A chip maker is fitting out lines for the 0.35 µm process generation on 200 mm wafers. It needs an i-line reduction projection stepper: a machine that prints a mask onto a wafer field by field with 365 nm light, reduced five times. Each layer must land on the layer beneath, day after day. The machine works round the clock in a clean room at 20 to 23 °C, on a floor that carries vibration from its neighbours. It travels by road. The customer's wafer loader closes the front in service.

The maker is a precision machinery firm. It has machining, grinding, sheet-metal, welding, coating, electronics and clean assembly, and it buys from foundries, forges, moulders, extruders, print bureaus, ceramics firms, optical works and catalogue houses.

| Item | Target or limit |
|---|---|
| Volume | 40 a year |
| Build cost | at most USD 1.5 million |
| Resolution | 0.35 µm lines |
| Field in one exposure | at least 20 x 20 mm |
| Overlay | 100 nm or better |
| Output | 80 wafers an hour, 60 exposures each |
| Wafer | 200 x 0.725 mm, notched; arrives from the front on a tongue 40 mm wide |
| Mask | 152 x 152 x 6.35 mm; pellicle frame 122 x 149 x 6.3 mm; set down within 2 mm of true place |
| Floor area, doors shut | 4.0 x 3.6 m, all cabinets |
| Height | 2.8 m |
| Mass, dry | 6500 kg |
| Supplies | 200 V three-phase 50 A; air 0.5 MPa; vacuum -70 kPa; cooling water |
| Guarding | opening a door onto the stages stops them and shuts off the exposing light |

## Design

**What the numbers ask of the lens and stage**

With a process factor of 0.6, line width is 0.6 x 0.365 / NA. An aperture of 0.63 gives 0.348 µm; 0.57 would give 0.384 and miss. I take 0.63, with an iris that closes to 0.50 for layers that need depth of focus.

The field is 22 x 22 mm. At 5:1 the pattern is 110 mm wide, inside a pellicle frame that leaves 118 between its 2 mm walls. A 24 mm field would need 120 and hit the frame.

Eighty wafers an hour is 45 s each. If a step takes 0.2 s, sixty take 12 s, which leaves 33 s for light, exchange and alignment.

**One floating body, with the air plant beside it**

| Choice | Taken | Rejected | What settles it |
|---|---|---|---|
| Wafer stage support | hung from the lens deck | on the pedestal, with only the lens isolated | isolators move ±3 mm, focus only ±1 mm |
| Air conditioner | cabinet behind the chamber | on the chamber's roof | the blower alone makes 2450 + 440 = 2890 mm |
| Large castings | ribbed | solid | a solid stage base adds 1.1 t: 6.7 t in all |
| X beam | alumina | steel or aluminium | see the stage section |
| Lens centring | screws in a loose bore | close fits | H7/h7 at 290 mm can leave 0.05 mm off axis; I want 0.002 |
| Stage drive | linear motors on air slides | ball screws on rollers | rolling friction at reversal, just where the stage must settle |

Lens, stage, mask and lamp house form one body of about 3.4 t on four air isolators. Their diaphragms are 155 mm across at the fold. At 0.5 MPa they lift 4 x π/4 x 155² x 0.5 = 37.7 kN, and the body needs 0.44 MPa. For the road, two brackets lock it to the pedestal with four M12 bolts through shims.

The stage base hangs on four M12 screws, one at each deck leg. About 1.0 t puts 2.5 kN on each on average, or 29 MPa over 84 mm².

**A stage that steps in a fifth of a second**

Strokes are 230 mm in x and 455 mm in y; the front end of y is the loading place. The y motors move about 57 kg in all. The two give 400 N, so the slide accelerates at 7.0 m/s² and covers 22 mm in 2√(0.022/7.0) = 0.11 s. That leaves 0.09 s to settle.

The beam spans 482 mm between its bolts. Under the x slide's 180 N at mid-span, simply supported, alumina sags 1.1 µm and weighs 10 kg. Steel sags 1.9 µm at 20 kg, and aluminium 5.8 µm at 7 kg. Alumina is the stiffest, and steel would add 10 kg to what the y motors accelerate, so alumina wins.

Interferometers compare the stage mirror with mirrors on the lens nose, so drift between lens and deck drops out of x and y. One beam set at the lens and one at the alignment microscope share the long mirror. Both lie on it over 88 mm of y travel, where the count is handed over.

Flat motors beside the stage base push back against the pedestal, up to 280 N each way at their 5 A peak. That covers the rated 200 N in x for a moment, but not the 400 N in y. At their lasting 1.7 A they give only 95 N, so their heating over a run of steps has to be worked out.

**Twenty-five elements from twelve forms**

The cost aim shapes the lens. Forty machines need 1000 elements a year, too few to justify an optical shop, so an optical works makes them. I repeat forms: one serves six places and another five, so the works sets up for twelve forms, not 25.

Cells of 289.8 mm slide into a 290 mm bore. At each of five levels three M7 x 0.5 screws centre a cell or the iris while the wavefront is measured; one degree of turn moves 0.0014 mm. Most ledges that set air spaces are ground to the measured glass; those of the iris cover and the top cell are only turned.

The stainless barrel stack is 972 mm long and grows 1.7 µm for 0.1 °C, so coolant runs in a jacket round the upper barrel. A bellows trims magnification: ±8 mm moves 38 cm³ of 1.4 l, or ±27 mbar.

**Handing over wafer and mask**

The load blade is an L, open to the front and left. Its limb starts 23 mm from the wafer's centre, 3 mm clear of the loader's tongue. Three pins rise 10 mm over the chuck and lift the wafer off the blade, which withdraws beneath it.

The mask lands on six coned rests, which gather it from 2 mm off to 0.1. A vacuum gripper then lifts it 14 mm, so the pellicle frame clears the cones by 14 - 6.3 - 4 = 3.7 mm.

**Materials and processes at forty a year**

| Pieces | Material | Process, and what it asks |
|---|---|---|
| Pedestal, stage base, lens deck, surface plate | cast iron GJL-300 | foam-pattern casting, stress relief, milling; raised or open faces for the cutter |
| Reticle bridge, side frames, damper posts | aluminium A356 | the same casting route, but the posts aren't stress relieved |
| Guides, beam, levelling table, load blade | alumina | pressed, fired, lapped; plain blocks and plates |
| Chuck | silicon carbide | pressed with its pins, fired, lapped |
| Air sliders and keepers | aluminium 6061 | milled, ground, lapped; two halves, so the film faces are open |
| Lens barrels, nose, five element cells | stainless 304 | turned from rings and tubes, most ledges ground |
| Chamber posts and rails | stainless 304 | sawn tube, welded, polished |
| Doors and most cabinet panels | steel DC01 | laser cut, folded where needed, powder-coated |
| Card guides | PA12 | powder printed; 240 a year don't repay a mould |

Foam patterns need no permanent pattern or core boxes, which also serves the cost aim. I buy lamp, laser, interferometers, small actuators, refrigeration parts, filters, switchgear and computer.

**Order of assembly**

1. Set feet, pedestal, isolators and locks, then the stage base. The locks hold it only at the front, so it must stand on blocks on the pedestal until the deck's four screws are tight and the isolators have air; without air the deck sinks 3 mm onto their rings.
2. Fit surface plate, guides, motors, table and chuck.
3. Lower the lens deck with its sensors; add posts and dampers.
4. Stack and centre the lens aside, then stand it on three ground pads.
5. Add reticle bridge, side frames, mask stage and illuminator.
6. Roll the chamber on from the front, with 14 mm to spare each side of the pedestal, and fit packers.
7. Add lamp house, rear wall and cabinets; connect and unlock. Dock the loader, or fit the front cover that is still to come, and calibrate.

**Check against the brief**

| Target | Verdict |
|---|---|
| 40 a year | processes suit it; capacity to be tested |
| Build cost | not costed; repeated lens forms, foam patterns and printed guides serve it |
| 0.35 µm | 0.348 by the formula, with no slack; to be tested |
| Field | met: 22 x 22 mm |
| Overlay 100 nm | to be tested |
| 80 wafers an hour | to be tested; settling time decides |
| Wafer and tongue | met: 3 mm beside the tongue |
| Mask | met: gathered from 2 mm, frame clears by 3.7 mm |
| Floor area | met: 3.43 x 3.2 m, over hinges, fittings and the coiled supply lead |
| Height | met: 2512 mm over the exhaust collar |
| Mass | met by estimate: 5600 kg |
| Road travel | not shown: the locks hold only the front, and without air the rear hangs 3 mm over its stops; it needs packers or locks there, and bolts sized for road shocks |
| Floor vibration, clean room, round-the-clock work | to be tested: what the isolators let through, particles and wear |
| Supplies | air to be tested: the isolators need 0.44 of 0.5 MPa on average, the most heavily loaded one more; main electrical loads total 13.7 kW, or 40 A at unity power factor but 50 A at 0.79, so the true factor must be worked out; motor starts, vacuum and water to be tested |
| Guarding | all four chamber doors and the front have switches; function to be tested, with the loader's magnet too; the panels below the doors are screwed shut, without switches; not met for calibration without the loader, which still needs a front cover |

Weak spots still open:

- The isolators have 12% pressure in hand on average. If the supply sags further, the body settles on its stops. I must work out each corner's load; one that needs over 0.5 MPa must get a larger diaphragm.
- In y, at the rated 400 N, 120 N of the stage's reaction still reaches the floating body, even with the flat motors at their peak. Before release the flat motors must grow, or the y acceleration must drop.

Weak spots I accept:

- The last three faces of the lens's metal mounts are ground to cancel the measured errors of the rest. I expect about four lenses in a hundred to need regrinding even then; to be tested.
- There are over 1500 pieces to assemble.

Another I don't accept: the front stands open onto the stages until the loader is docked. A switch under the front rail therefore keeps the stages stopped and the shutter closed until a coded magnet faces it. The magnet goes with the machine, to be fixed on the loader's back.

That leaves no safe way to calibrate without the loader. Before release the machine must get a front cover with a magnet of its own for this switch. Its fixing to the posts, and how it keeps hands out of the stage opening and clears the lock bolts, have to be worked out. The model still lacks this cover, and the loader's magnet.

design.py (build123d, millimetres) builds the pieces and their assembly, and ends with product, the parts list, where each made piece names the folder of its shop programs. Its other words: bodies: what moves as one, the first standing still; joins: how the copies of a body hold; joints: a tree, each at 0 in the pose drawn; stops: copies that meet at the end of a range; loops: pins that close a linkage; couples: gears, screws, belts and cables; springs: their two ends; cables: drawn only; order: each copy with the way it comes from, and how far; show: about six seconds of the product at work; bends: pressed aside as the other moves; yearly: how many are made in a year; spec: the ratings, loads, sizes and flows of such a product; drives: what moves each axis; tools: tool points with their payload; tolerances: datums, sizes and fits that matter, by piece. Part 1 of 12:

FILE: design.py
"""i-line 5:1 reduction stepper for 200 mm wafers: main body, air conditioner, coolant unit and control rack.

The origin lies on the floor under the lens. Each module has its sizes, its pieces, and then the steps
that put it together. A screw is stated once, at its step, and the pieces take their holes from it.
"""

import math
from collections import defaultdict, namedtuple
from contextlib import contextmanager

from build123d import *


# ---------------------------------------------------------------- main sizes

CHAMBER_W, CHAMBER_D, CHAMBER_H = 2150, 1520, 2450
PLINTH_Z, PLINTH_TOP, FRAME_TOP = 75, 295, 2245
PEDESTAL_TOP, ISOLATOR_TOP = 295, 600
BASE_Z, BASE_TOP, PLATE_TOP = 280, 425, 500
DECK_Z, DECK_TOP = 800, 970
BRIDGE_TOP, TRUSS_TOP = 1683, 2033
FLOATING_ROOM = ((-800, 800), (-730, 1100), (420, 2100))  # what the body on the isolators takes up
WAFER_Z, RETICLE_Z = 670, 1770  # image and object planes
WAFER_D, WAFER_T = 200, 0.725  # SEMI M1 wafer
RETICLE_W, RETICLE_T = 152, 6.35  # SEMI P1 mask 6025
PELLICLE = (122, 149, 6.3)
SKIN, SHEET, UPRIGHT_T = 1.5, 2, 2.5  # doors and covers; sheet that is tapped; walls that carry
SEAM = 3
DOOR_SWING = 105
RUNNING_GAP = 0.05

IRON, STEEL, DC01 = "cast iron GJL-300", "mild steel S235", "steel DC01"
STAINLESS, ALUMINA, WINDING = "stainless steel 304", "ceramic Al2O3", "copper winding"
GLASS = "quartz glass"
ALU, ALU_SHEET, ALU_CAST = "aluminium 6061-T6", "aluminium 5052-H32", "aluminium A356"
# Anodised, blackened and chromated faces go by their colour too.
WHITE, BLACK, CHARCOAL, HARD_BLACK = "#e6e4de paint", "#18181a paint", "#2c2c2f paint", "black anodised aluminium"
GREY, WARM_GREY, SLATE, GREEN = "#9c9fa4 paint", "#8f908b paint", "#55585e paint", "#66804a paint"
BRIGHT, POLISHED, IVORY, CHROMATE = "#cfd1d1 paint", "chrome", "#eee9dd plastic", "#bdb788 paint"

UP, DOWN, LEFT, RIGHT, FRONT, BACK = (0, 0, 1), (0, 0, -1), (-1, 0, 0), (1, 0, 0), (0, -1, 0), (0, 1, 0)
BOTH = (-1, 1)
CUT = Mode.SUBTRACT

# ---------------------------------------------------------------- features
# A size is a width about the origin, or (from, to). Sketches lie on (y, z), (x, z) or (x, y) for the axes X, Y and Z.

SKETCH_PLANES = {"X": Plane.YZ, "Y": Plane.XZ, "Z": Plane.XY}
CENTRE = ((0, 0),)


def span(size):
    return tuple(sorted(size)) if isinstance(size, tuple) else (-size / 2, size / 2)


def middle(size):
    return sum(span(size)) / 2


def width(size):
    return span(size)[1] - span(size)[0]


def grid(us, vs):
    return [(u, v) for u in us for v in vs]


def corners(u, v):
    return grid(sorted({-u, u}), sorted({-v, v}))


def row(count, pitch, centre=0):
    return [centre + (k - (count - 1) / 2) * pitch for k in range(count)]


def circle(radius, count, start=0):
    turns = [math.radians(start + k * 360 / count) for k in range(count)]
    return [(radius * math.cos(t), radius * math.sin(t)) for t in turns]


def polar(radius, angle):
    return circle(radius, 1, angle)[0]


def pull(sketch, length, axis, mode):
    start, end = span(length)
    plane = SKETCH_PLANES[axis].offset(-end if axis == "Y" else start)
    extrude(plane * sketch, end - start, dir=plane.z_dir, mode=mode)


def block(x, y, z, r=0, axis="Z", at=CENTRE, mode=Mode.ADD):
    """An extruded rectangle with corners of radius r, at each place in the sketch."""
    u, v, length = {"X": (y, z, x), "Y": (x, z, y), "Z": (x, y, z)}[axis]
    with BuildSketch() as s:
        with Locations(*[(a + middle(u), b + middle(v)) for a, b in at]):
            RectangleRounded(width(u), width(v), r) if r else Rectangle(width(u), width(v))
    pull(s.sketch, length, axis, mode)


def pocket(x, y, z, r=0, axis="Z", at=CENTRE):
    block(x, y, z, r, axis, at, CUT)


def rod(d, length, axis="Z", at=CENTRE, inside=0, mode=Mode.ADD):
    with BuildSketch() as s:
        with Locations(*at):
            Circle(d / 2)
            if inside:
                Circle(inside / 2, mode=CUT)
    pull(s.sketch, length, axis, mode)


def bore(d, length, axis="Z", at=CENTRE):
    rod(d, length, axis, at, mode=CUT)


def prism(points, length, axis="Z", r=0, mode=Mode.ADD):
    with BuildSketch() as s:
        Polygon(*points, align=None)
        if r:
            fillet(s.vertices(), r)
    pull(s.sketch, length, axis, mode)


def groove(points, w, length, mode=CUT):
    """A round-ended slot along a line of points (x, y)."""
    with BuildSketch() as s:
        for a, b in zip(points, points[1:]):
            SlotCenterPoint((Vector(a) + Vector(b)) / 2, b, w)
    pull(s.sketch, length, "Z", mode)


def turned(profile, mode=Mode.ADD):
    """A profile of (radius, z) revolved about Z."""
    with BuildSketch(Plane.XZ) as s:
        Polygon(*profile, align=None)
    revolve(s.sketch, Axis.Z, mode=mode)


def box_tube(w, h, wall, length, axis="Z"):
    with BuildSketch() as s:
        RectangleRounded(w, h, 1.5 * wall)
        RectangleRounded(w - 2 * wall, h - 2 * wall, 0.5 * wall, mode=CUT)
    pull(s.sketch, length, axis, Mode.ADD)


def folded(line, t, length, axis="Z"):
    """Sheet of thickness t to the left of the line, bent with an inside radius of t."""
    near = [Vector(*point) for point in line]
    ways = [(b - a).normalized() for a, b in zip(near, near[1:])]
    lefts = [Vector(-way.Y, way.X) for way in (ways[0], *ways, ways[-1])]
    far = [point + (a + b) * (t / (1 + a.dot(b))) for point, a, b in zip(near, lefts, lefts[1:])]
    with BuildSketch() as s:
        Polygon(*[(point.X, point.Y) for point in near + far[::-1]], align=None)
        for k in range(1, len(near) - 1):
            inner, outer = (far[k], near[k]) if ways[k - 1].cross(ways[k]).Z > 0 else (near[k], far[k])
            fillet(s.vertices().sort_by_distance(inner)[0], t)
            fillet(s.vertices().sort_by_distance(outer)[0], 2 * t)
    pull(s.sketch, length, axis, Mode.ADD)


def pan(w, h, depth, t):
    """A sheet with its outer face on z = 0 and four flanges folded down to -depth; the corners are relieved."""
    corner_gap = 0.3
    for across, along, axis in ((w, h, "Y"), (h, w, "X")):
        folded([(across / 2, -depth), (across / 2, 0), (-across / 2, 0), (-across / 2, -depth)], t, along - 5 * t, axis)
    block(t, h - 2 * (t + corner_gap), (-depth, -3 * t), at=corners((w - t) / 2, 0))
    block(w - 2 * (t + corner_gap), t, (-depth, -3 * t), at=corners(0, (h - t) / 2))


def vents(length, columns, rows, centre, pitch=11):
    pocket(length, 5, 4 * SHEET, r=2, at=grid(row(columns, length + 12, centre[0]), row(rows, pitch, centre[1])))


def screw_holes(piece):
    """The clearance holes, counterbores and tapped holes that this piece's screws need."""
    add([Solid.make_cylinder(h.d / 2, h.depth, Plane(h.at, z_dir=h.along)) for h in HOLES[piece]], mode=CUT)


# ---------------------------------------------------------------- parts list and assembly steps

ScrewHole = namedtuple("ScrewHole", "kind d depth at along")  # kind: clear, counterbore or tap; in the piece's coordinates
CAP, BUTTON = "ISO4762", "ISO7380"
PITCH = {3: 0.5, 4: 0.7, 5: 0.8, 6: 1, 7: 0.5, 8: 1.25, 10: 1.5, 12: 1.75, 16: 2, 20: 2.5, 22: 1.5, 25: 0.75}
CLEARANCE = {3: 3.4, 4: 4.5, 5: 5.5, 6: 6.6, 8: 9, 10: 11, 12: 13.5, 16: 17.5}
COUNTERBORE = {3: 6.5, 4: 8, 5: 10, 6: 11, 8: 15, 10: 18, 12: 20, 16: 26}
CAP_HEADS = {3: (5.5, 2.5), 4: (7, 3), 5: (8.5, 4), 6: (10, 5), 8: (13, 6), 10: (16, 8), 12: (18, 10), 16: (24, 14)}  # across, key
BUTTON_HEADS = {3: (5.7, 1.65, 2), 4: (7.6, 2.2, 2.5), 6: (10.5, 3.3, 4)}  # across, high, key
CAP_LENGTHS = {4: (10, 16), 5: (20,), 6: (16, 25, 70), 8: (30,), 12: (50, 80)}
BUTTON_LENGTHS = {3: 6, 4: 8}

PIECES, SCREWS, TOLERANCES = {}, {}, {}
PLACES, HOLES, BODIES = defaultdict(list), defaultdict(list), defaultdict(list, frame=[])
JOINS, JOINTS, STOPS, LOOPS, COUPLES, DRIVES, CABLES, ORDER = [], [], [], [], [], [], [], []
NOW = {"body": "frame", "steps": ORDER, "frame": Location()}


def made(name, material, finish, **more):
    PIECES[name] = {"folder": name.lower().replace(" ", "_").replace("-", "_"), "material": material, "finish": finish, **more}
    return lambda function: function


def bought(name, sold_as, finish, grams, **more):
    PIECES[name] = {"bought": sold_as, "finish": finish, "grams": grams, **more}
    return lambda function: function


def at(x=0, y=0, z=0, turn=0):
    return Location((x, y, z), (0, 0, turn))


def facing(way, x=0, y=0, z=0):
    """A place whose z points that way; on a wall its y points up."""
    across = RIGHT if way in (UP, DOWN) else Vector(UP).cross(Vector(way))
    return Plane((x, y, z), across, way).location


def spot(place, point=(0, 0, 0)):
    return tuple(round(v, 4) for v in (place * Location(point)).position)


def heading(place, way=UP):
    return tuple(round(v, 6) for v in (place * Location(way)).position - place.position)


def piece_of(copy):
    return copy.rpartition("-")[0]


def place_of(copy):
    return PLACES[piece_of(copy)][int(copy.rpartition("-")[2]) - 1]


def on(copy):
    """The place of a copy, for what is set out from it."""
    return NOW["frame"].inverse() * place_of(copy)


def placed(piece, shape):
    return [place * shape for place in PLACES[piece]]


@contextmanager
def within(**state):
    """Steps on another body, or in a cabinet's own frame."""
    before = dict(NOW)
    NOW.update(state)
    yield
    NOW.update(before)


def build_on(body):
    """The steps that follow belong to this body."""
    NOW["body"] = body


def step(copies, way, travel, via=None):
    """Where the room is tight, the copies first come in by the move "via"."""
    if via:
        NOW["steps"].append({"put": copies, "path": [[v * travel for v in way], heading(NOW["frame"], via)]})
    else:
        NOW["steps"].append({"put": copies, "from": way, "travel": travel})


@contextmanager
def aside(name, way=UP, travel=2500, via=None):
    """A group that is built aside and then brought in from that way."""
    NOW["steps"].append({"group": name, "steps": []})
    with within(steps=NOW["steps"][-1]["steps"]):
        yield
    step(["@" + name], heading(NOW["frame"], way), travel, via)


def new_copy(piece, place, body=None):
    PLACES[piece].append(place)
    copy = f"{piece}-{len(PLACES[piece])}"
    BODIES[body or NOW["body"]].append(copy)
    return copy


def join(kind, copy, *others):
    JOINS.extend([copy, other, kind] for other in others)


def put(piece, place=Location(), way=None, travel=150, **joins):
    """One copy, brought in along its own z unless a way is given; weld=, glue=, snap= ... name what it is joined to."""
    copy = new_copy(piece, NOW["frame"] * place)
    step([copy], heading(NOW["frame"], way) if way else heading(place_of(copy)), travel)
    for kind, others in joins.items():
        join(kind, copy, *([others] if isinstance(others, str) else others))
    return copy


def add_hole(copy, kind, d, depth, mouth):
    own = place_of(copy).inverse() * mouth
    hole = ScrewHole(kind, d, round(depth, 3), spot(own), heading(own, DOWN))
    if any(h.kind == kind and math.dist(h.at, hole.at) < 0.01 for h in HOLES[piece_of(copy)]):
        return
    HOLES[piece_of(copy)].append(hole)
    if kind == "tap" and "bought" in PIECES[piece_of(copy)]:
        thread = {"male": False, "d": d, "pitch": PITCH[d], "from": hole.at, "to": spot(own, (0, 0, -depth))}
        PIECES[piece_of(copy)]["threads"] = [*PIECES[piece_of(copy)].get("threads", []), thread]


def screw(copy, host, d, spots, grip, seat=Location(), head=CAP, sunk=0, through=(), length=None, via=None):
    """Screws through the copy into the host. The spots lie on the seat, the host's face in the copy's coordinates,
    and the heads bear grip above it, in counterbores if they are sunk."""
    length = length or (next(n for n in CAP_LENGTHS[d] if n >= grip + 1.3 * d) if head == CAP else BUTTON_LENGTHS[d])
    name = f"{'Cap' if head == CAP else 'Button'} screw M{d}x{length}"
    PIECES[name], SCREWS[name] = {"bought": f"{head} M{d}x{length}", "finish": "stainless steel"}, (head, d, length)
    faces = [place_of(copy) * seat * at(u, v) for u, v in spots]
    far_apart = d < 6 and math.dist(spots[0], spots[-1]) > 600
    for face in faces:
        for clamped in (copy, *through):
            add_hole(clamped, "clear", d + 1.5 if far_apart else CLEARANCE[d], grip, face * at(z=grip))
        if sunk:
            add_hole(copy, "counterbore", COUNTERBORE[d], sunk, face * at(z=grip + sunk))
        add_hole(host, "tap", d, length - grip + 2 * PITCH[d], face)
    step([new_copy(name, face * at(z=grip)) for face in faces], heading(faces[0]), length + sunk + 2, via)


def fit(piece, place, host, d, spots, grip, way=None, travel=150, **how):
    """A piece that is put on its host and screwed down."""
    copy = put(piece, place, way, travel)
    screw(copy, host, d, spots, grip, **how)
    return copy


def thread(d, pitch, length, male=True):
    """A thread about the piece's z."""
    return [{"male": male, "d": d, "pitch": pitch, "from": [0, 0, length[0]], "to": [0, 0, length[1]]}]


def screw_in(piece, host, seat, travel=None, via=None):
    """A fitting or sensor that is screwed by its own stud into the host's face."""
    copy = new_copy(piece, place_of(host) * seat)
    step([copy], heading(place_of(copy)), travel or 2 - PIECES[piece]["threads"][0]["to"][2], via)
    stud_hole(copy, host)
    return copy


def stud_hole(copy, host):
    stud = PIECES[piece_of(copy)]["threads"][0]
    add_hole(host, "tap", stud["d"], 2 * stud["pitch"] - stud["to"][2], place_of(copy))


def eye_bolt_holes(copy, d, spots, seat):
    for u, v in spots:
        add_hole(copy, "tap", d, 1.5 * d, place_of(copy) * seat * at(u, v))


def unit(case, output, place, body, shift=0, way=None, travel=150):
    """A bought motor, slide or hinge: its case on this body, its output on the one that it moves."""
    place = NOW["frame"] * place
    pair = [new_copy(case, place), new_copy(output, place * at(shift), body)]
    step(pair, heading(NOW["frame"], way) if way else heading(place), travel)
    return pair


def joint(name, kind, pair, along, limits, stops=None):
    """The joint that moves the body of this name, along or about an axis of the pair's output."""
    place = place_of(pair[1])
    JOINTS.append({"name": name, "type": kind, "on": NOW["body"], "moves": name, "at": spot(place), "axis": heading(place, along)})
    if limits:
        JOINTS[-1]["range"] = list(limits)
    for limit, between in zip(limits or (), stops or ([pair, pair] if kind == "slide" else [])):
        STOPS.append({"joint": name, "at": limit, "between": list(between)})


def moves_after(body, moves):
    next(entry for entry in JOINTS if entry["name"] == body)["after"] = moves


def driven(name, kind, pair, along, limits, rated, peak, speed, brake=False, stops=None):
    joint(name, kind, pair, along, limits, stops)
    DRIVES.append({"joint": name, "by": pair, "rated": rated, "peak": peak, "speed": speed, "brake": brake})


def carrier_of(point):
    """The body that a cable follows at this place."""
    return "float" if all(low < v < high for v, (low, high) in zip(point, FLOATING_ROOM)) else "frame"


def pipe(d, finish, *points):
    """A pipe or a fixed cable in straight lengths; its corners have a radius of four diameters."""
    path, through = [Vector(spot(NOW["frame"], point)) for point in points], []
    for a, b in zip(path, path[1:]):
        way, bends = (b - a).normalized(), (a is not path[0], b is not path[-1])
        radius = min(4 * d, 0.98 * (b - a).length / max(1, sum(bends)))
        through += [["frame", [round(v, 1) for v in p], [round(v, 3) for v in way]] for p in (a + way * radius * bends[0], b - way * radius * bends[1])]
    CABLES.append({"d": d, "finish": finish, "through": through})


def cable(d, finish, *points):
    """A cable or hose through points (x, y, z), or (x, y, z, body) where they move."""
    path = [Vector(spot(NOW["frame"], point[:3])) for point in points]
    ways = [(path[min(k + 1, len(path) - 1)] - path[max(k - 1, 0)]).normalized() for k in range(len(path))]
    through = [[(*point, carrier_of(p))[3], [round(v, 1) for v in p], [round(v, 3) for v in way]] for point, p, way in zip(points, path, ways)]
    CABLES.append({"d": d, "finish": finish, "through": through})


# ---------------------------------------------------------------- standard parts and the forms of bought units

EAR, EAR_T = 8, 4  # a mounting ear: from the case to its screw; thickness
SLIDE_END = 12
ELBOW_MOUTH = (0, 16, 9.5)
BOND_LINE, CELL_LEDGE = 0.1, 6  # round a bonded lens, and under its rim
GLASS_BED = 1  # silicone round glass that sits in aluminium; it takes up their unequal expansion
HINGE_RISE, SEAM_HINGE_RISE = 6, 2.5  # from the door's face to the pin
STIFFENERS = {"Left bay door": ("Bay door stiffener", 90)}  # how far from the door's middle
Slide = namedtuple("Slide", "table travel w h")
Actuator = namedtuple("Actuator", "d h rod_d tip limits")
RingMotor = namedtuple("RingMotor", "d bore h")
Lens = namedtuple("Lens", "d lower upper thick")  # a face's radius is positive if its centre lies above it


def make_cap_screw(d, length):
    across, key = CAP_HEADS[d]
    with BuildPart() as p:
        turned([(0, -length), (d / 2, -length), (d / 2, 0), (across / 2, 0), (across / 2, 0.9 * d), (0.45 * across, d), (0, d)])
        prism(circle(key / math.sqrt(3), 6), (0.45 * d, d), mode=CUT)
    return p.part


def make_button_screw(d, length):
    across, high, key = BUTTON_HEADS[d]
    with BuildPart() as p:
        turned([(0, -length), (d / 2, -length), (d / 2, 0), (across / 2, 0), (across / 2, 0.2 * high), (0.22 * across, high), (0, high)])
        prism(circle(key / math.sqrt(3), 6), (0.4 * high, high), mode=CUT)
    return p.part


def lens_face(lens, radius, land):
    """Where the sphere meets the flat land, and how far that lies above the vertex."""
    clear = min(lens.d / 2 - land, 0.8 * abs(radius))
    return clear, radius - math.copysign(math.sqrt(radius ** 2 - clear ** 2), radius)


def lens_edge(lens, land=CELL_LEDGE + 1):
    """The height between its lands."""
    return lens.thick - lens_face(lens, lens.lower, land)[1] + lens_face(lens, lens.upper, land)[1]


def lens_element(lens, land=CELL_LEDGE + 1):
    """Two spherical faces, each inside a flat land; the lower land lies on z = 0."""
    (low_r, low_sag), (top_r, _) = lens_face(lens, lens.lower, land), lens_face(lens, lens.upper, land)
    crown, edge = lens.thick - low_sag, lens_edge(lens, land)
    with BuildSketch(Plane.XZ) as s:
        with BuildLine():
            Polyline((low_r, 0), (lens.d / 2, 0), (lens.d / 2, edge), (top_r, edge))
            TangentArc((0, -low_sag), (low_r, 0), tangent=(1, 0))
            TangentArc((0, crown), (top_r, edge), tangent=(1, 0))
            Line((0, -low_sag), (0, crown))
        make_face()
    revolve(s.sketch, Axis.Z)


def o_ring(inside, cord):
    Torus((inside + cord) / 2, cord / 2)


@bought("Tube elbow", "swivel push-in elbow M6 for 6 mm tube, with sealing washer", "stainless steel", 9, threads=thread(6, PITCH[6], (0, -5)))
def make_tube_elbow():
    # For air, vacuum and coolant
    with BuildPart() as p:
        turned([(0, -5), (3, -5), (3, 0), (4.5, 0), (4.5, 15), (0, 15)])
        prism(circle(5.5, 6), (0, 4))
        rod(8.5, (0, ELBOW_MOUTH[1]), "Y", [(0, ELBOW_MOUTH[2])])
        bore(3, (-5, ELBOW_MOUTH[2] + 1))
        bore(6, (-2, ELBOW_MOUTH[1]), "Y", [(0, ELBOW_MOUTH[2])])
    return p.part


def ears(size):
    return corners(size[0] / 2 + EAR, 0)


def eared_case(size, r=3):
    """A case (length, width, height) on z = 0, with a mounting ear at each end."""
    block(size[0], size[1], (0, size[2]), r=r)
    block(size[0] + 4 * EAR, min(size[1] - 2 * r, 40), (0, EAR_T))


def mount(piece, size, place, host, d=4, **how):
    return fit(piece, place, host, d, ears(size), EAR_T, **how)


def snap_body(cutout, depth, sheet):
    """A panel unit: its bezel on z = 0, its body through the cut-out, two barbs behind the sheet."""
    w, h = cutout
    block(w + 4, h + 4, (0, 2), r=2)
    block(w - 0.4, h - 0.4, (-depth, 0))
    prism([(-w / 2 - 0.5, -sheet), (w / 2 + 0.5, -sheet), (w / 2 - 1, -sheet - 5), (1 - w / 2, -sheet - 5)], h / 3, "Y")


def slide_ends(s):
    return corners((s.table + s.travel + SLIDE_END) / 2, 0)


def slide_case(s):
    """A motor slide along x: a T-slot between two end walls."""
    block(s.table + s.travel + 2 * SLIDE_END, s.w, (0, s.h - 1))
    pocket(s.table + s.travel, s.w - 8, (3, s.h / 2))
    pocket(s.table + s.travel, s.w - 16, (3, s.h))


def slide_table(s):
    block(s.table, s.w - 8 - 2 * RUNNING_GAP, (3 + RUNNING_GAP, s.h / 2 - RUNNING_GAP))
    block(s.table, s.w - 17, (4, s.h))


def fit_slide(name, s, place, host, body, shift=0):
    pair = unit(name + " case", name + " table", place, body, shift, travel=40)
    screw(pair[0], host, 4, slide_ends(s), EAR_T, sunk=s.h - 1 - EAR_T)
    return pair


def actuator_case(a):
    rod(a.d, (0, a.h))
    bore(a.rod_d + 4 + 2 * RUNNING_GAP, (2, 5 + width(a.limits)))
    bore(a.rod_d + 2 * RUNNING_GAP, (2, a.h))


def actuator_rod(a):
    low = 2 - a.limits[0]
    rod(a.rod_d + 4, (low, low + 3))
    rod(a.rod_d, (low, a.tip))


def ring_motor_case(m):
    rod(m.d, (0, m.h - 2))
    block(m.d + 4 * EAR, 20, (0, EAR_T))
    bore(m.bore + 32 + 2 * RUNNING_GAP, (0, m.h))
    bore(m.bore + 42, (4 - RUNNING_GAP, 8 + RUNNING_GAP))


def ring_motor_rotor(m):
    rod(m.bore + 32, (1, m.h), inside=m.bore)
    rod(m.bore + 40, (4, 8), inside=m.bore)


HINGE, SEAM_HINGE = "weld-on stop hinge 80 x 36, 105 degrees", "weld-in piano hinge 1100 x 44 with stop, 105 degrees"
KNUCKLES, KNUCKLE_L = row(11, 100), 100
GROMMET_D, SENSOR_HEAD = 32, 20
LATCH_CUTOUT, PULL_CUTOUT, CONTROLLER_CUTOUT = (42, 106), (154, 54), (92, 92)


def stop_lug(reach, thickness, length):
    prism([spot(at(turn=DOOR_SWING), (u, v, 0))[:2] for u, v in ((0, -thickness), (reach, -thickness), (reach, 0), (0, 0))], length)


@bought("Hinge pin leaf", HINGE, "stainless steel", 60, material=STAINLESS)
def make_hinge_pin_leaf():
    # The fixed half; two lugs stop the door.
    with BuildPart() as p:
        block((-18, -1.5), (-HINGE_RISE, -4), 80)
        bore(12.6, 30)
        for side in BOTH:
            rod(12, (15 * side, 40 * side))
            stop_lug(11, 4, (15 * side, 40 * side))
        rod(5.9, 80)
    return p.part


@bought("Hinge door leaf", HINGE, "stainless steel", 40, material=STAINLESS)
def make_hinge_door_leaf():
    # The half on the door.
    with BuildPart() as p:
        block((1.5, 18), (-HINGE_RISE, -4), 80)
        for side in BOTH:
            bore(12.6, (14.95 * side, 40 * side))
        rod(12, 29.9)
        bore(6, 80)
    return p.part


def seam_leaf(side, own, other):
    block((0.3 * side, SEAM / 2 * side), (-22, 0), len(KNUCKLES) * KNUCKLE_L)
    for z in other:
        bore(5.4, tuple(row(2, KNUCKLE_L + RUNNING_GAP, z)))
    for z in own:
        rod(5, tuple(row(2, KNUCKLE_L - RUNNING_GAP, z)))


@bought("Seam hinge pin leaf", SEAM_HINGE, POLISHED, 340, material=STAINLESS)
def make_seam_hinge_pin_leaf():
    # Lies in the seam of a chamber door; two lugs stop the door
    with BuildPart() as p:
        seam_leaf(-1, KNUCKLES[::2], KNUCKLES[1::2])
        for z in (KNUCKLES[0], KNUCKLES[-1]):
            stop_lug(8, SEAM_HINGE_RISE, tuple(row(2, 40, z)))
        rod(2.9, (KNUCKLES[0], KNUCKLES[-1]))
    return p.part


@bought("Seam hinge door leaf", SEAM_HINGE, POLISHED, 270, material=STAINLESS)
def make_seam_hinge_door_leaf():
    # The half on the door's edge
    with BuildPart() as p:
        seam_leaf(1, KNUCKLES[1::2], KNUCKLES[::2])
        bore(3, len(KNUCKLES) * KNUCKLE_L)
    return p.part


@bought("Grommet", "cable grommet for a 32 mm hole in sheet to 2.5 mm", "black rubber", 6, material="rubber EPDM")
def make_grommet():
    # Keeps leads and pipes off the sheet's edge
    with BuildPart() as p:
        rod(GROMMET_D + 3, (-UPRIGHT_T - 2, 2), inside=GROMMET_D - 12)
        rod(GROMMET_D + 3, (-UPRIGHT_T, 0), inside=GROMMET_D, mode=CUT)
    return p.part


@bought("Door pull", "snap-in flush door pull 46 x 110", "#5a5c5e plastic", 140, material="PA6")
def make_door_pull():
    # Its grip lies in a finger recess.
    with BuildPart() as p:
        snap_body(LATCH_CUTOUT, 18, SKIN)
        pocket(30, 94, (-12, 2), r=3)
        block(27, (-34, 45), (-12, 1), r=3)
    return p.part


@bought("Door catch", "self-adhesive twin magnetic catch 70 x 14, 40 N each side", "white plastic", 45, material="ABS")
def make_door_catch():
    # Its two magnets reach into the doors' pans and hold their steel skins
    with BuildPart() as p:
        block(70, 14, (0, SKIN))
        block(20, 12, (0, CABINET_DOOR_T), r=2, at=corners(25, 0))
    return p.part


@bought("Temperature controller", "PID temperature controller 96 x 96, 200 V 8 W", "black plastic", 350, material="PC")
def make_temperature_controller():
    # IEC 61554 cut-out 92 x 92.
    with BuildPart() as p:
        snap_body(CONTROLLER_CUTOUT, 80, SHEET)
        block(96, 96, (2, 10), r=2)
        pocket(80, (-8, 38), (9, 10))
        block(14, 10, (10, 11), at=grid(row(4, 20), [-30]))
    return p.part


@bought("Temperature sensor", "Pt100 probe 2.5 x 300 with M4 gland, four wires", "stainless steel", 20, threads=thread(4, PITCH[4], (0, -6)))
def make_temperature_sensor():
    # For air and coolant; in the tank its tip stays 90 under the lowest level that the float switch allows
    with BuildPart() as p:
        turned([(0, -300), (1.25, -300), (1.25, -6), (2, -6), (2, 0), (3, 0), (3, SENSOR_HEAD), (0, SENSOR_HEAD)])
        prism(circle(8 / math.sqrt(3), 6), (0, 6))
    return p.part


def welded_door(name, piece, place, switch):
    """Its stiffener, or the magnet for its switch, is spot-welded to the door before that is hung."""
    with aside("welded " + name, heading(place), 150):
        door = put(piece, place)
        if piece in STIFFENERS:
            stiffener, u = STIFFENERS[piece]
            put(stiffener, place * facing(DOWN, u, 0, -SKIN), weld=door)
        if switch:
            fit_magnet(door, switch, heading(place))
    return door


def hang(name, piece, place, jamb, stop, hinges, toward, outward, kind="Hinge", rise=HINGE_RISE, switch=None):
    """A door on welded stop hinges; they lie on the points of its seam, with their door leaves that way."""
    with within(body=name):
        door = welded_door(name, piece, place, switch) if switch or piece in STIFFENERS else put(piece, place)
    for point in hinges:
        pivot = Plane(Vector(point) + Vector(outward) * rise, toward, Vector(toward).cross(Vector(outward)))
        pair = unit(kind + " pin leaf", kind + " door leaf", pivot.location, name, way=outward)
        join("weld", pair[0], jamb)
        join("weld", pair[1], door)
    joint(name, "hinge", pair, UP, (0, DOOR_SWING), [(door, stop), pair if kind == "Hinge" else (pair[0], door)])
    return door


# ---------------------------------------------------------------- pedestal, isolators and stage base

FOOT_X, FOOT_Y = 888, 640
BLOCK_H, FOOT_TOP, LUG_TOP = 78, 170, 222
BEAM_Z, BEAM_TOP = 70, 190
BASE_W, BASE_D = 1150, 1440
ISOLATOR_X, ISOLATOR_Y, ISOLATOR_W = 693, 605, 186
# Four diaphragms, 155 across at the fold, float the body's 3.4 t on 0.44 MPa
TANK_D, TANK_H, TANK_BASE_H, TANK_BORE, PISTON_D = 176, 250, 62, 160, 150
TANK_THREAD, TANK_PITCH, TANK_PORT_Z = (TANK_H - 18, TANK_H), 2, 45
ISOLATOR_H, DIAPHRAGM_T, FLOAT = ISOLATOR_TOP - PEDESTAL_TOP, 1, 3  # FLOAT: to the hard stop, up and down
STEM_D, SWAY = 110, 2.5  # the piston's stem, and its play in the ring
BEAD_D, BEAD_H, BEAD_SQUEEZE = 169, 3, 0.6  # the diaphragm's rim
PISTON_Z = (TANK_H - 8, TANK_H + 22)
PLINTH_W, PLINTH_WALL = 60, 4
PACKER_T, PACKER_PITCH = 14, 160  # the chamber rolls past the pedestal with a packer's thickness to spare on each side
PEDESTAL_REACH = CHAMBER_W / 2 - PLINTH_W - PACKER_T
POCKETS_Y, POCKET_Z = (-504, 278), 215  # where the plinths are bolted to the pedestal
LOCK_X, LOCK_T, STRIP_T, STRIP_H = 450, 20, 6, 85
LOCK_W, LOCK_H, LOCK_BOLTS, LOCK_TURNS = 232, 145, grid((-85, 85), [120]), 30  # so many turns take a bolt right out
SHIM_T, SHIM_H, SHIM_LIFT = 4, 50, 60  # without its shim a lock stands clear of the body
HEIGHT_GAP = 5  # from a levelling valve's sensor to the deck
LEG_X, LEG_Y = (440, 560), (480, 705)
DECK_W, DECK_D = 1580, 2 * LEG_Y[1]
CORNERS, PEDESTAL_EYES = corners(1, 1), corners(ISOLATOR_X, 271)
# A flat motor on each side of the stage base pushes in x and y against the pedestal. It has the dampers' windings and magnets, 28 N for each ampere
SWAY_YOKE, SWAY_CHEEK, SWAY_END = (150, 320, 50), 20, 30  # one half; its plate and its two end walls
SWAY_X, SWAY_FORMER, SWAY_FOOT = 680, (172, 236, 12), (8, 90, 40)
SWAY_WINDINGS = ((-44, 90), (76, 0))  # y and turn of the winding that pushes in x, and of the one that pushes in y
SWAY_Z = PEDESTAL_TOP + SWAY_YOKE[2]
DAMPER_GAP, DAMPER_MAGNET = 20, (140, 64, 20)
# 200 turns in 0.7 T give 28 N for each ampere
DAMPER_COIL, DAMPER_BUILD, DAMPER_COIL_Z, DAMPER_TURNS, DAMPER_WIRE, DAMPER_AMPS = (120, 56, 9), 20, 50, 200, 0.8, 1.7


@made("Floor block", ALU, "#e8cf4e paint")
def make_floor_block():
    # Spreads a foot's load on the floor.
    with BuildPart() as p:
        block(145, 140, (0, BLOCK_H), r=5)
    return p.part


@bought("Levelling foot", "wedge levelling mount 125 x 130, 40 kN", "#7c7d80 paint", 9000, material=STEEL)
def make_levelling_foot():
    # A screw at the back drives its wedge.
    with BuildPart() as p:
        block(125, 130, (0, FOOT_TOP - BLOCK_H), r=3)
        rod(24, (65, 80), "Y", [(0, 45)])
        screw_holes("Levelling foot")
    return p.part


@made("Pedestal", IRON, BLACK)
def make_pedestal():
    # A ring of four beams, cored from below, with lugs for the feet and arms for the chamber.
    wall, sill_w, side_x, sill_y = 16, 1264, (590, 795), (560, BASE_D / 2)
    reach = PEDESTAL_REACH
    with BuildPart() as p:
        block(sill_w, width(sill_y), (BEAM_Z, BEAM_TOP), at=corners(0, middle(sill_y)))
        block(width(side_x), BASE_D, (150, PEDESTAL_TOP), r=6, at=corners(middle(side_x), 0))
        block(180, 140, (FOOT_TOP, LUG_TOP), r=6, at=corners(FOOT_X - 20, FOOT_Y))
        block(210, 70, (FOOT_TOP, 240), at=grid((-FOOT_X, FOOT_X), POCKETS_Y))
        block(30, 220, (80, 260), at=grid((15 - reach, reach - 15), POCKETS_Y))
        chamfer([e for e in p.edges().filter_by(Axis.Z) if math.isclose(abs(e.center().X), reach)], 10)  # lead-ins
        pocket(270, width(sill_y) - 2 * wall, (BEAM_Z, BEAM_TOP - 22), r=15, at=grid(row(4, 286), (-middle(sill_y), middle(sill_y))))
        pocket(width(side_x) - 2 * wall, 255, (150, PEDESTAL_TOP - 22), r=15, at=grid((-middle(side_x), middle(side_x)), row(4, 271)))
        pocket(128, 144, (150, PEDESTAL_TOP - 30), r=15, at=corners(715, 632))
        rod(44, (PEDESTAL_TOP - 45, PEDESTAL_TOP), at=PEDESTAL_EYES)
        screw_holes("Pedestal")
    return p.part


@made("Isolator tank", ALU, BLACK, threads=thread(TANK_D, TANK_PITCH, TANK_THREAD))
def make_isolator_tank():
    # The air spring's volume
    r, start, step_z = TANK_D / 2, TANK_THREAD[0], PISTON_Z[0] - FLOAT - 9
    with BuildPart() as p:
        block(ISOLATOR_W, ISOLATOR_W, (0, TANK_BASE_H), r=4)
        turned([(0, TANK_BASE_H), (r, TANK_BASE_H), (r, start - 5), (r - 2, start - 5), (r - 2, start), (r, start), (r, TANK_H - 1.2), (r - 1.2, TANK_H), (0, TANK_H)])
        bore(TANK_BORE, (step_z, TANK_H))
        bore(PISTON_D - 10, (TANK_PORT_Z - 10, TANK_H))
        bore(4, (0, ISOLATOR_W / 2), "Y", [(0, TANK_PORT_Z)])
        screw_holes("Isolator tank")
    return p.part


@bought("Rolling diaphragm", "fabric-reinforced rolling diaphragm 160 x 150 x 1 with rim bead, NBR, 1 MPa", "black rubber", 45, material="rubber NBR")
def make_rolling_diaphragm():
    # Its fold rolls between piston and ring
    t, inner, outer, floor, crest = DIAPHRAGM_T, PISTON_D / 2, TANK_BORE / 2, PISTON_Z[0], TANK_H + 10
    with BuildPart() as p:
        with BuildSketch(Plane.XZ):
            with BuildLine():
                Polyline((inner, crest), (inner, floor), (0, floor), (0, floor - t), (inner + t, floor - t), (inner + t, crest))
                TangentArc((inner + t, crest), (outer - t, crest), tangent=(0, 1))
                Polyline((outer - t, crest), (outer - t, TANK_H), (BEAD_D / 2, TANK_H), (BEAD_D / 2, TANK_H + BEAD_H), (outer, TANK_H + BEAD_H), (outer, crest))
                TangentArc((outer, crest), (inner, crest), tangent=(0, 1))
            make_face()
        revolve()
    return p.part


@made("Isolator piston", ALU, BLACK)
def make_isolator_piston():
    # Carries an outrigger of the deck
    r, stem, (low, high) = PISTON_D / 2, STEM_D / 2, PISTON_Z
    with BuildPart() as p:
        turned([(0, low), (r - 2, low), (r, low + 2), (r, high - 1), (r - 1, high), (stem, high), (stem, ISOLATOR_H - 1), (stem - 1, ISOLATOR_H), (0, ISOLATOR_H)])
        screw_holes("Isolator piston")
    return p.part


@made("Isolator ring", STEEL, "blackened steel", threads=thread(TANK_D, TANK_PITCH, (TANK_THREAD[0], TANK_H - 4), male=False))
def make_isolator_ring():
    # Screwed hard on the tank with a pin spanner, it squeezes the bead; its lip stops the piston, and without air the deck lands on it
    r, outer, low, top = TANK_D / 2, ISOLATOR_W / 2 - 0.5, TANK_THREAD[0], ISOLATOR_H - FLOAT
    lip, stop, recess, seat = STEM_D / 2 + SWAY, PISTON_Z[1] + FLOAT, BEAD_D / 2 + 0.5, TANK_H + BEAD_H - BEAD_SQUEEZE
    with BuildPart() as p:
        turned([(r, low), (outer, low), (outer, top - 1), (outer - 1, top), (lip, top), (lip, stop), (TANK_BORE / 2, stop), (TANK_BORE / 2, seat),
                (recess, seat), (recess, TANK_H), (r + 0.5, TANK_H), (r + 0.5, TANK_H - 4), (r, TANK_H - 4)])
        bore(8, (top - 10, top), at=corners(72, 0))
    return p.part


@bought("Levelling valve", "three-way servo levelling valve with eddy-current height sensor 10 mm, 0.7 MPa, 24 V", BLACK, 450, threads=thread(10, PITCH[10], (0, -8)))
def make_levelling_valve():
    # It senses the deck across a gap, and fills or vents the tank through the stud
    reach = ISOLATOR_H - TANK_PORT_Z - HEIGHT_GAP
    with BuildPart() as p:
        block(36, (-18, 110), (0, 26), r=4)
        rod(10, (-8, 0), inside=4)
        rod(16, (110, reach - 30), "Y", [(0, 13)])
        rod(8, (110, reach), "Y", [(0, 13)])
        rod(10, (18, 30), "X", [(80, 13)], inside=6)
    return p.part


@made("Isolator cover", DC01, "#a6a7a5 paint")
def make_isolator_cover():
    # Shields the diaphragm; its top edge is turned out.
    with BuildPart() as p:
        folded([(0, 0), (0, 268), (-14, 268)], SHEET, 176, "X")
        screw_holes("Isolator cover")
    return p.part


@made("Cover clamp", STEEL, "#a6a7a5 paint")
def make_cover_clamp():
    # Holds the foot of the cover.
    with BuildPart() as p:
        block(115, (-48, 14), (0, 4), r=3)
        screw_holes("Cover clamp")
    return p.part


@made("Stage base", IRON, SLATE)
def make_stage_base():
    # Ribbed below; the deck's legs stand on its corners, whose threads also take the eye bolts.
    with BuildPart() as p:
        block(BASE_W, BASE_D, (BASE_Z, BASE_TOP))
        pocket(2 * LEG_X[0] + 10, 30, (BASE_Z + STRIP_H, BASE_TOP), at=corners(0, BASE_D / 2))
        pocket(205, 215, (BASE_Z, BASE_TOP - 24), r=20, at=grid(row(5, 221), row(6, 231)))
        block(90, 90, (BASE_TOP - 60, BASE_TOP), at=corners(510, 660))
        screw_holes("Stage base")
    return p.part


@made("Base strip", STEEL, "#6d7178 paint")
def make_base_strip():
    # Faces the edge of the stage base.
    with BuildPart() as p:
        block(BASE_W, (0, STRIP_H), (0, STRIP_T))
        screw_holes("Base strip")
    return p.part


@made("Lock bracket", STEEL, "#98948e paint")
def make_lock_bracket():
    # Locks the floating body to the pedestal for transport.
    with BuildPart() as p:
        block(LOCK_W, (-LOCK_T, 0), (0, LOCK_H))
        block(LOCK_W, (0, 70), (0, 14))
        pocket(145, (-LOCK_T, 0), (30, 88), r=8, axis="Y")
        screw_holes("Lock bracket")
    return p.part


@made("Lock shim", STEEL, "#98948e paint")
def make_lock_shim():
    # Fills a lock's gap to the body
    with BuildPart() as p:
        folded([(SHIM_T, LOCK_H - SHIM_H), (SHIM_T, LOCK_H + 2 * SHIM_T), (-LOCK_T, LOCK_H + 2 * SHIM_T)], SHIM_T, LOCK_W - 20, "X")
        screw_holes("Lock shim")
    return p.part


@bought("Damper magnet", "NdFeB block magnet N42, 140 x 64 x 20, two poles on its face", "nickel", 1340, material="magnet NdFeB")
def make_damper_magnet():
    # One pole faces each long side of the winding
    with BuildPart() as p:
        block(*DAMPER_MAGNET[:2], (0, DAMPER_MAGNET[2]))
    return p.part


def winding_ring(places, length, axis, play=0, mode=Mode.ADD):
    with BuildSketch() as s:
        with Locations(*places):
            SlotOverall(DAMPER_COIL[0] + 2 * play, DAMPER_COIL[1] + 2 * play)
            SlotOverall(DAMPER_COIL[0] - 2 * (DAMPER_BUILD + play), DAMPER_COIL[1] - 2 * (DAMPER_BUILD + play), mode=CUT)
    pull(s.sketch, length, axis, mode)


@made("Damper winding", WINDING, "copper")
def make_damper_winding():
    # Bonded into a former
    with BuildPart() as p:
        winding_ring([(0, DAMPER_COIL_Z)], (6 - DAMPER_COIL[2], 6), "Y")
    return p.part


def sway_place(y, turn, z=0):
    """The middle of a winding, from the middle of the former's foot."""
    return at(SWAY_X - BASE_W / 2, y, z, turn)


@made("Sway coil", ALU, "aluminium")
def make_sway_coil():
    # The former of two windings at right angles; it takes the stage's reaction off the floating body
    (reach, w, t), (foot_t, foot_w, foot_h) = SWAY_FORMER, SWAY_FOOT
    with BuildPart() as p:
        block((0, reach), w, t, r=8)
        block((0, foot_t), foot_w, (-t / 2, foot_h - t / 2))
        winding_ring([sway_place(*winding) for winding in SWAY_WINDINGS], (t / 2 - DAMPER_COIL[2], t / 2), "Z", 2 * BOND_LINE, CUT)
        screw_holes("Sway coil")
    return p.part


@made("Sway yoke", STEEL, "nickel")
def make_sway_yoke():
    # Two of these halves stand on the pedestal round each coil, 4 clear of it; each closes the flux of two magnets
    with BuildPart() as p:
        block(*SWAY_YOKE[:2], (0, SWAY_YOKE[2]))
        pocket(SWAY_YOKE[0], SWAY_YOKE[1] - 2 * SWAY_END, (SWAY_CHEEK, SWAY_YOKE[2]))
        screw_holes("Sway yoke")
    return p.part


feet = []
for sx, sy in CORNERS:
    floor_block = put("Floor block", at(sx * FOOT_X, sy * FOOT_Y))
    feet.append(put("Levelling foot", at(sx * FOOT_X, sy * FOOT_Y, BLOCK_H, 90 + 90 * sy), rests=floor_block))
pedestal = put("Pedestal")
for foot, point in zip(feet, corners(FOOT_X, FOOT_Y)):
    screw(pedestal, foot, 12, [point], 30, at(z=FOOT_TOP), sunk=LUG_TOP - FOOT_TOP - 30)
eye_bolt_holes(pedestal, 16, PEDESTAL_EYES, at(z=PEDESTAL_TOP))
isolators, diaphragms, pistons, isolator_rings, levelling_valves = [], [], [], [], []
for k, (sx, sy) in enumerate(CORNERS):
    place = at(sx * ISOLATOR_X, sy * ISOLATOR_Y, PEDESTAL_TOP, 90 + 90 * sy)
    with aside(f"isolator {k + 1}"):
        isolators.append(put("Isolator tank", place))
        diaphragms.append(put("Rolling diaphragm", place))
        with within(body="float"):
            pistons.append(put("Isolator piston", place))
        isolator_rings.append(put("Isolator ring", place))
        levelling_valves.append(screw_in("Levelling valve", isolators[-1], facing(BACK, 0, ISOLATOR_W / 2, TANK_PORT_Z)))
    screw(isolators[-1], pedestal, 12, [(-77, -77), (77, 77)], TANK_BASE_H)
# At the supply's 0.5 MPa the four diaphragms lift 37.7 kN; the four dampers add 140 N each at their peak.
driven("float", "slide", [isolators[0], pistons[0]], UP, (-FLOAT, FLOAT), 37700, 38200, 2, stops=[("Lens deck-1", isolator_rings[0]), (pistons[0], isolator_rings[0])])
locks = [fit("Lock bracket", at(sx * LOCK_X, -BASE_D / 2 - STRIP_T - SHIM_T, BEAM_TOP), pedestal, 12, grid((-50, 50), [44]), 14) for sx in BOTH]
sway_halves = [put("Sway yoke", at(sx * SWAY_X, 0, PEDESTAL_TOP, 90 - 90 * sx)) for sx in BOTH]


def bond_sway_magnets(half, hand):
    for y, turn in SWAY_WINDINGS:
        put("Damper magnet", on(half) * at(0, hand * y, SWAY_CHEEK, turn), glue=half)

for half in sway_halves:
    bond_sway_magnets(half, 1)
sway_coils = []
with aside("stage base"), within(body="float"):
    stage_base = put("Stage base")
    strip = fit("Base strip", facing(FRONT, 0, -BASE_D / 2, BASE_Z), stage_base, 8, grid((-220, 220), [62]) + grid((-68, 68), (20, 62)), STRIP_T)
    for sx in BOTH:
        sway_coils.append(fit("Sway coil", at(sx * BASE_W / 2, 0, SWAY_Z, 90 - 90 * sx), stage_base, 6, grid((-30, 30), [22]), SWAY_FOOT[0], (sx, 0, 0), seat=facing(RIGHT)))
        for y, turn in SWAY_WINDINGS:
            put("Damper winding", on(sway_coils[-1]) * sway_place(y, turn) * Plane((0, DAMPER_COIL_Z, 0), RIGHT, FRONT).location, UP, 20, glue=sway_coils[-1])
UNLOCKED, SHIMS_OUT = {}, {}
for lock, side in zip(locks, ("left", "right")):
    name, bolts_out = side + " lock shim", {}
    with within(body=name):
        shim = put("Lock shim", on(lock), UP, SHIM_LIFT)
    for k, point in enumerate(LOCK_BOLTS, 1):
        bolt = f"{side} lock bolt {k}"
        with within(body=bolt):
            screw(lock, stage_base, 12, [point], LOCK_T + SHIM_T + STRIP_T, facing(FRONT, y=SHIM_T + STRIP_T), through=[shim, strip])
        with within(body="float"):
            joint(bolt, "screw", [stage_base, *BODIES[bolt]], UP, (0, 360 * LOCK_TURNS))
        JOINTS[-1] |= {"pitch": PITCH[12], "comes_out": True}
        bolts_out[bolt] = 360 * LOCK_TURNS
    JOINTS.append({"name": name, "type": "slide", "on": "frame", "moves": name, "at": spot(place_of(shim)), "axis": UP, "range": [0, SHIM_LIFT], "loose": True, "after": bolts_out})
    UNLOCKED |= bolts_out
    SHIMS_OUT[name] = SHIM_LIFT
moves_after("float", UNLOCKED | SHIMS_OUT)
for k, half in enumerate(sway_halves, 1):
    with aside(f"sway yoke {k}", UP, 300):
        upper_half = put("Sway yoke", on(half) * facing(DOWN, z=2 * SWAY_YOKE[2]))
        bond_sway_magnets(upper_half, -1)
    screw(upper_half, pedestal, 12, corners(0, (SWAY_YOKE[1] - SWAY_END) / 2), 62, facing(DOWN, z=2 * SWAY_YOKE[2]), sunk=2 * SWAY_YOKE[2] - 62, through=[half])
build_on("float")


# ---------------------------------------------------------------- wafer stage

X_RANGE, Y_RANGE = (-115, 115), (-340, 115)  # the front end of y is the loading place
PLATE_W, PLATE_Y = 850, (-680, 400)
PLATE_BOLTS = grid((-196, 196), (PLATE_Y[0] + 40, PLATE_Y[1] - 40))
# Stepped air bearings at 0.3 MPa: 57 N for each um that a y slider sinks under its 280 N, 93 N in x, 40 N sideways
AIR_GAP, AIR_STEP, AIR_SIDE_LAND, AIR_END_LAND, AIR_GROOVE = 0.015, 0.03, 13, 8, (13, 1)  # the groove's width and depth
AIR_BAND = 0.005  # each way, on the ground and lapped faces and on the floors of the steps
GUIDE_X, GUIDE_Z, GUIDE_W, GUIDE_H, GUIDE_L = 300, 520, 50, 40, 821
KEEPER_T = 18
Y_SLIDER = (84, 270, 60)
BEAM = (514, 100, 50)
BEAM_SEAT = GUIDE_Z - AIR_GAP
BEAM_BOLT_X = 241
CARRIER_Z, CARRIER_T = 585, 12
BUFFER_W, BUFFER_T = 80, 12
STAND_L = (GUIDE_L - width(Y_RANGE) - Y_SLIDER[1]) / 2 - BUFFER_T
X_SLIDER = (200, 130, CARRIER_Z - BEAM_SEAT + AIR_GAP)
CLAMP_FACE = X_RANGE[1] + X_SLIDER[0] / 2 + BUFFER_T - BEAM_BOLT_X  # from the beam's bolts to the back of the x buffer
TABLE_W, TABLE_Y, TABLE_Z, TABLE_T = 300, (-150, 180), 624, 18  # the x mirror is as long as the table: a beam stays on it at the loading place
MIRROR_T, MIRROR_H = 25, 29
FOCUS = Actuator(36, 22, 14, TABLE_Z - CARRIER_Z - CARRIER_T, (-1, 1))
# A neck bears 15 MPa when a slide strikes its buffer at full speed (60 m/s2), and 30 MPa at the greatest tilt
FOCUS_POINTS, FOCUS_NECK_D, FOCUS_NECK_Z, FOCUS_NECK_R, FOCUS_FLATS = circle(100, 3, 90), 8, (9, 17), 2, 12
PIN_LIFT, PIN_DROP = Actuator(30, 24, 10, 30, (0, 11)), 1  # lowered, the pins end so far under the chuck's face
PIN_POINTS = circle(15, 3, 90)
SPIDER_Z, SPIDER_T = TABLE_Z - PIN_LIFT.h + PIN_LIFT.tip, 4
WAFER_TURN = RingMotor(110, 50, 14)
CHUCK_Z, CHUCK_TOP = TABLE_Z + TABLE_T + WAFER_TURN.h, WAFER_Z - WAFER_T
LIFT_PIN_L = CHUCK_TOP - PIN_DROP - SPIDER_Z
CHUCK_SCREWS, CHUCK_PORT = circle(33, 3, 30), (86, 0)
STAGE_MANIFOLD, MANIFOLD_AT, MANIFOLD_PITCH = (90, 40, 16), (215, -585), 28
STAGE_VALVES_AT, STAGE_GAUGE_AT = (262, -645), (388, -655)
PAD_T, SHIELD_T, KEEPER_LEDGE, PLATE_POLES = 4, 3, 75, 4
X_FEED = (-30, 57.5)  # y and z of the air feed in the x slider
# Ironless three-phase motors: three coils over four poles, 0.7 T in the gap, 50 of the mean turn's side in it; a crest of 14.5 A gives 210 N
# Their section lies on (x, z), with x = 0 at the slider's side and z = 0 in the middle of the gap.
POLE_PITCH, Y_POLES, X_POLES, MAGNET_T, MAGNET_GAP = 60, 12, 8, 9, 16
YOKE_X, YOKE_SLOT_X, Y_YOKE_BOLT, X_YOKE_BOLT = (16, 92), 80, 12, 6  # the bolts stand in the ends, beyond the magnets
COIL, COIL_BUILD, COIL_TURNS, COIL_WIRE, COIL_AMPS = (72, 78, 11), 22, 150, 1.12, 14.5
COIL_POINTS = grid([40], row(3, 4 * POLE_PITCH / 3))
COIL_PLATE, COIL_BAR_W, COOLANT_AT = (78, 244, 14), 14, (7, 14)
Y_MOTOR_Z, X_MOTOR_Z, YOKE_TOP = 20, 30, 60  # above the beam's seat
Y_YOKE_Z, X_YOKE_Z, YOKE_CHEEK_Z = (PLATE_TOP - BEAM_SEAT - Y_MOTOR_Z, YOKE_TOP - Y_MOTOR_Z), (-X_MOTOR_Z, YOKE_TOP - X_MOTOR_Z), MAGNET_GAP / 2 + MAGNET_T
COIL_HOOK, COIL_HOOK_T = (-12, 0), 5
# The stage's leads and tubes roll side by side in a loop to the right of the surface plate.
LOOP_LANES, CABLE_ARM_Y, CABLE_ARM_T = row(8, 12, 492), (40, 80), 3
FIDUCIAL_AT = (100, 100)
LIMIT_SENSOR, Y_LIMIT_AT, X_LIMIT_Z, LIMIT_GAP = (6.5, 30), (22, 11), 7, 8  # the gap is left with the slide on its buffer
FOCUS_DRIVE = "self-locking piezo actuator 100 N, 2 mm, with encoder"
PIN_DRIVE = "guided voice coil actuator 15 N, 10 mm, 24 V, with encoder"
WAFER_TURN_DRIVE = "piezo ring motor 0.5 N m on a crossed roller bearing, with encoder"


@made("Surface plate", IRON, IVORY)
def make_surface_plate():
    # Its top is sprayed with alumina and lapped.
    with BuildPart() as p:
        block(PLATE_W, PLATE_Y, (BASE_TOP, PLATE_TOP), r=6)
        pocket(180, 215, (BASE_TOP, PLATE_TOP - 24), r=20, at=grid(row(4, 196), row(4, 231, middle(PLATE_Y))))
        screw_holes("Surface plate")
    return p.part


@made("Stage end bar", ALU, "#a09d94 paint")
def make_stage_end_bar():
    # Guards the front edge of the plate, left and right.
    with BuildPart() as p:
        block(240, 62, (0, 16), r=3)
        screw_holes("Stage end bar")
    return p.part


@made("Stage middle bar", STAINLESS, "#3d3a38 paint")
def make_stage_middle_bar():
    # Guards the middle of that edge.
    with BuildPart() as p:
        block(300, 72, (0, 20), r=3)
        screw_holes("Stage middle bar")
    return p.part


@bought("Stage air manifold", "air and vacuum manifold with three push-in ports", "brass", 300)
def make_stage_air_manifold():
    # Feeds the slides and the chuck.
    with BuildPart() as p:
        eared_case(STAGE_MANIFOLD)
        rod(14, (STAGE_MANIFOLD[2], 30), at=grid(row(3, MANIFOLD_PITCH), [0]))
        screw_holes("Stage air manifold")
    return p.part


@bought("Stage valves", "three solenoid valves on a block with M8 stud, 24 V 3 W", "#23222a plastic", 180, threads=thread(8, PITCH[8], (0, -10)))
def make_stage_valves():
    # They switch the air of the slides and the vacuum of chuck and load blade.
    with BuildPart() as p:
        block(78, 36, (0, 10), r=2)
        block(18, 32, (10, 24), r=2, at=grid(row(3, 24), [0]))
        rod(8, (-10, 0))
    return p.part


@bought("Vacuum switch", "vacuum switch with setting knob and M8 stud, 24 V", "#d9c53a plastic", 90, threads=thread(8, PITCH[8], (0, -10)))
def make_vacuum_switch():
    # The stage may move only while it shows that the wafer is held.
    with BuildPart() as p:
        turned([(0, -10), (4, -10), (4, 0), (9, 0), (9, 22), (15, 26), (15, 44), (18, 44), (18, 60), (15, 64), (0, 64)])
        prism(circle(14, 6), (0, 10))
    return p.part


@bought("Accelerometer", "three-axis servo accelerometer with M6 stud, 15 V", "stainless steel", 180, threads=thread(6, PITCH[6], (0, -8)))
def make_accelerometer():
    # Two on the deck and one on the surface plate govern the dampers and the sway coils
    with BuildPart() as p:
        turned([(0, -8), (3, -8), (3, 0), (16, 0), (16, 40), (5, 40), (5, 48), (0, 48)])
        prism(circle(20.8, 6), (0, 8))
    return p.part


@made("Seat pad", "brass C360", "brass")
def make_seat_pad():
    # Spreads a bolt's load on the end of a ceramic guide; the lens stands on three more, ground to set its height and tilt.
    with BuildPart() as p:
        block(GUIDE_W + 14, STAND_L - 2, (0, PAD_T), r=3)
        screw_holes("Seat pad")
    return p.part


@made("Slider shield", ALU_SHEET, "#e4e4e6 paint")
def make_slider_shield():
    # Frames the guide at the front of a y slider, and turns the bearing's air away from the wafer's path.
    with BuildPart() as p:
        block((-KEEPER_LEDGE, Y_SLIDER[0] / 2), (2, Y_SLIDER[2]), SHIELD_T, r=3)
        pocket(GUIDE_W + 4, (-4, GUIDE_H + 2), SHIELD_T, r=2)
        pocket((8 - KEEPER_LEDGE, -Y_SLIDER[0] / 2), (22, GUIDE_H + 2), SHIELD_T, r=3)
        screw_holes("Slider shield")
    return p.part


@made("Guide stand", STAINLESS, "stainless steel")
def make_guide_stand():
    # Ground packer under each end of a guide
    with BuildPart() as p:
        block(BUFFER_W + 6, STAND_L, (0, GUIDE_Z - PLATE_TOP), r=3)
        bore(LIMIT_SENSOR[0] + BOND_LINE, STAND_L, "Y", [Y_LIMIT_AT])
        screw_holes("Guide stand")
    return p.part
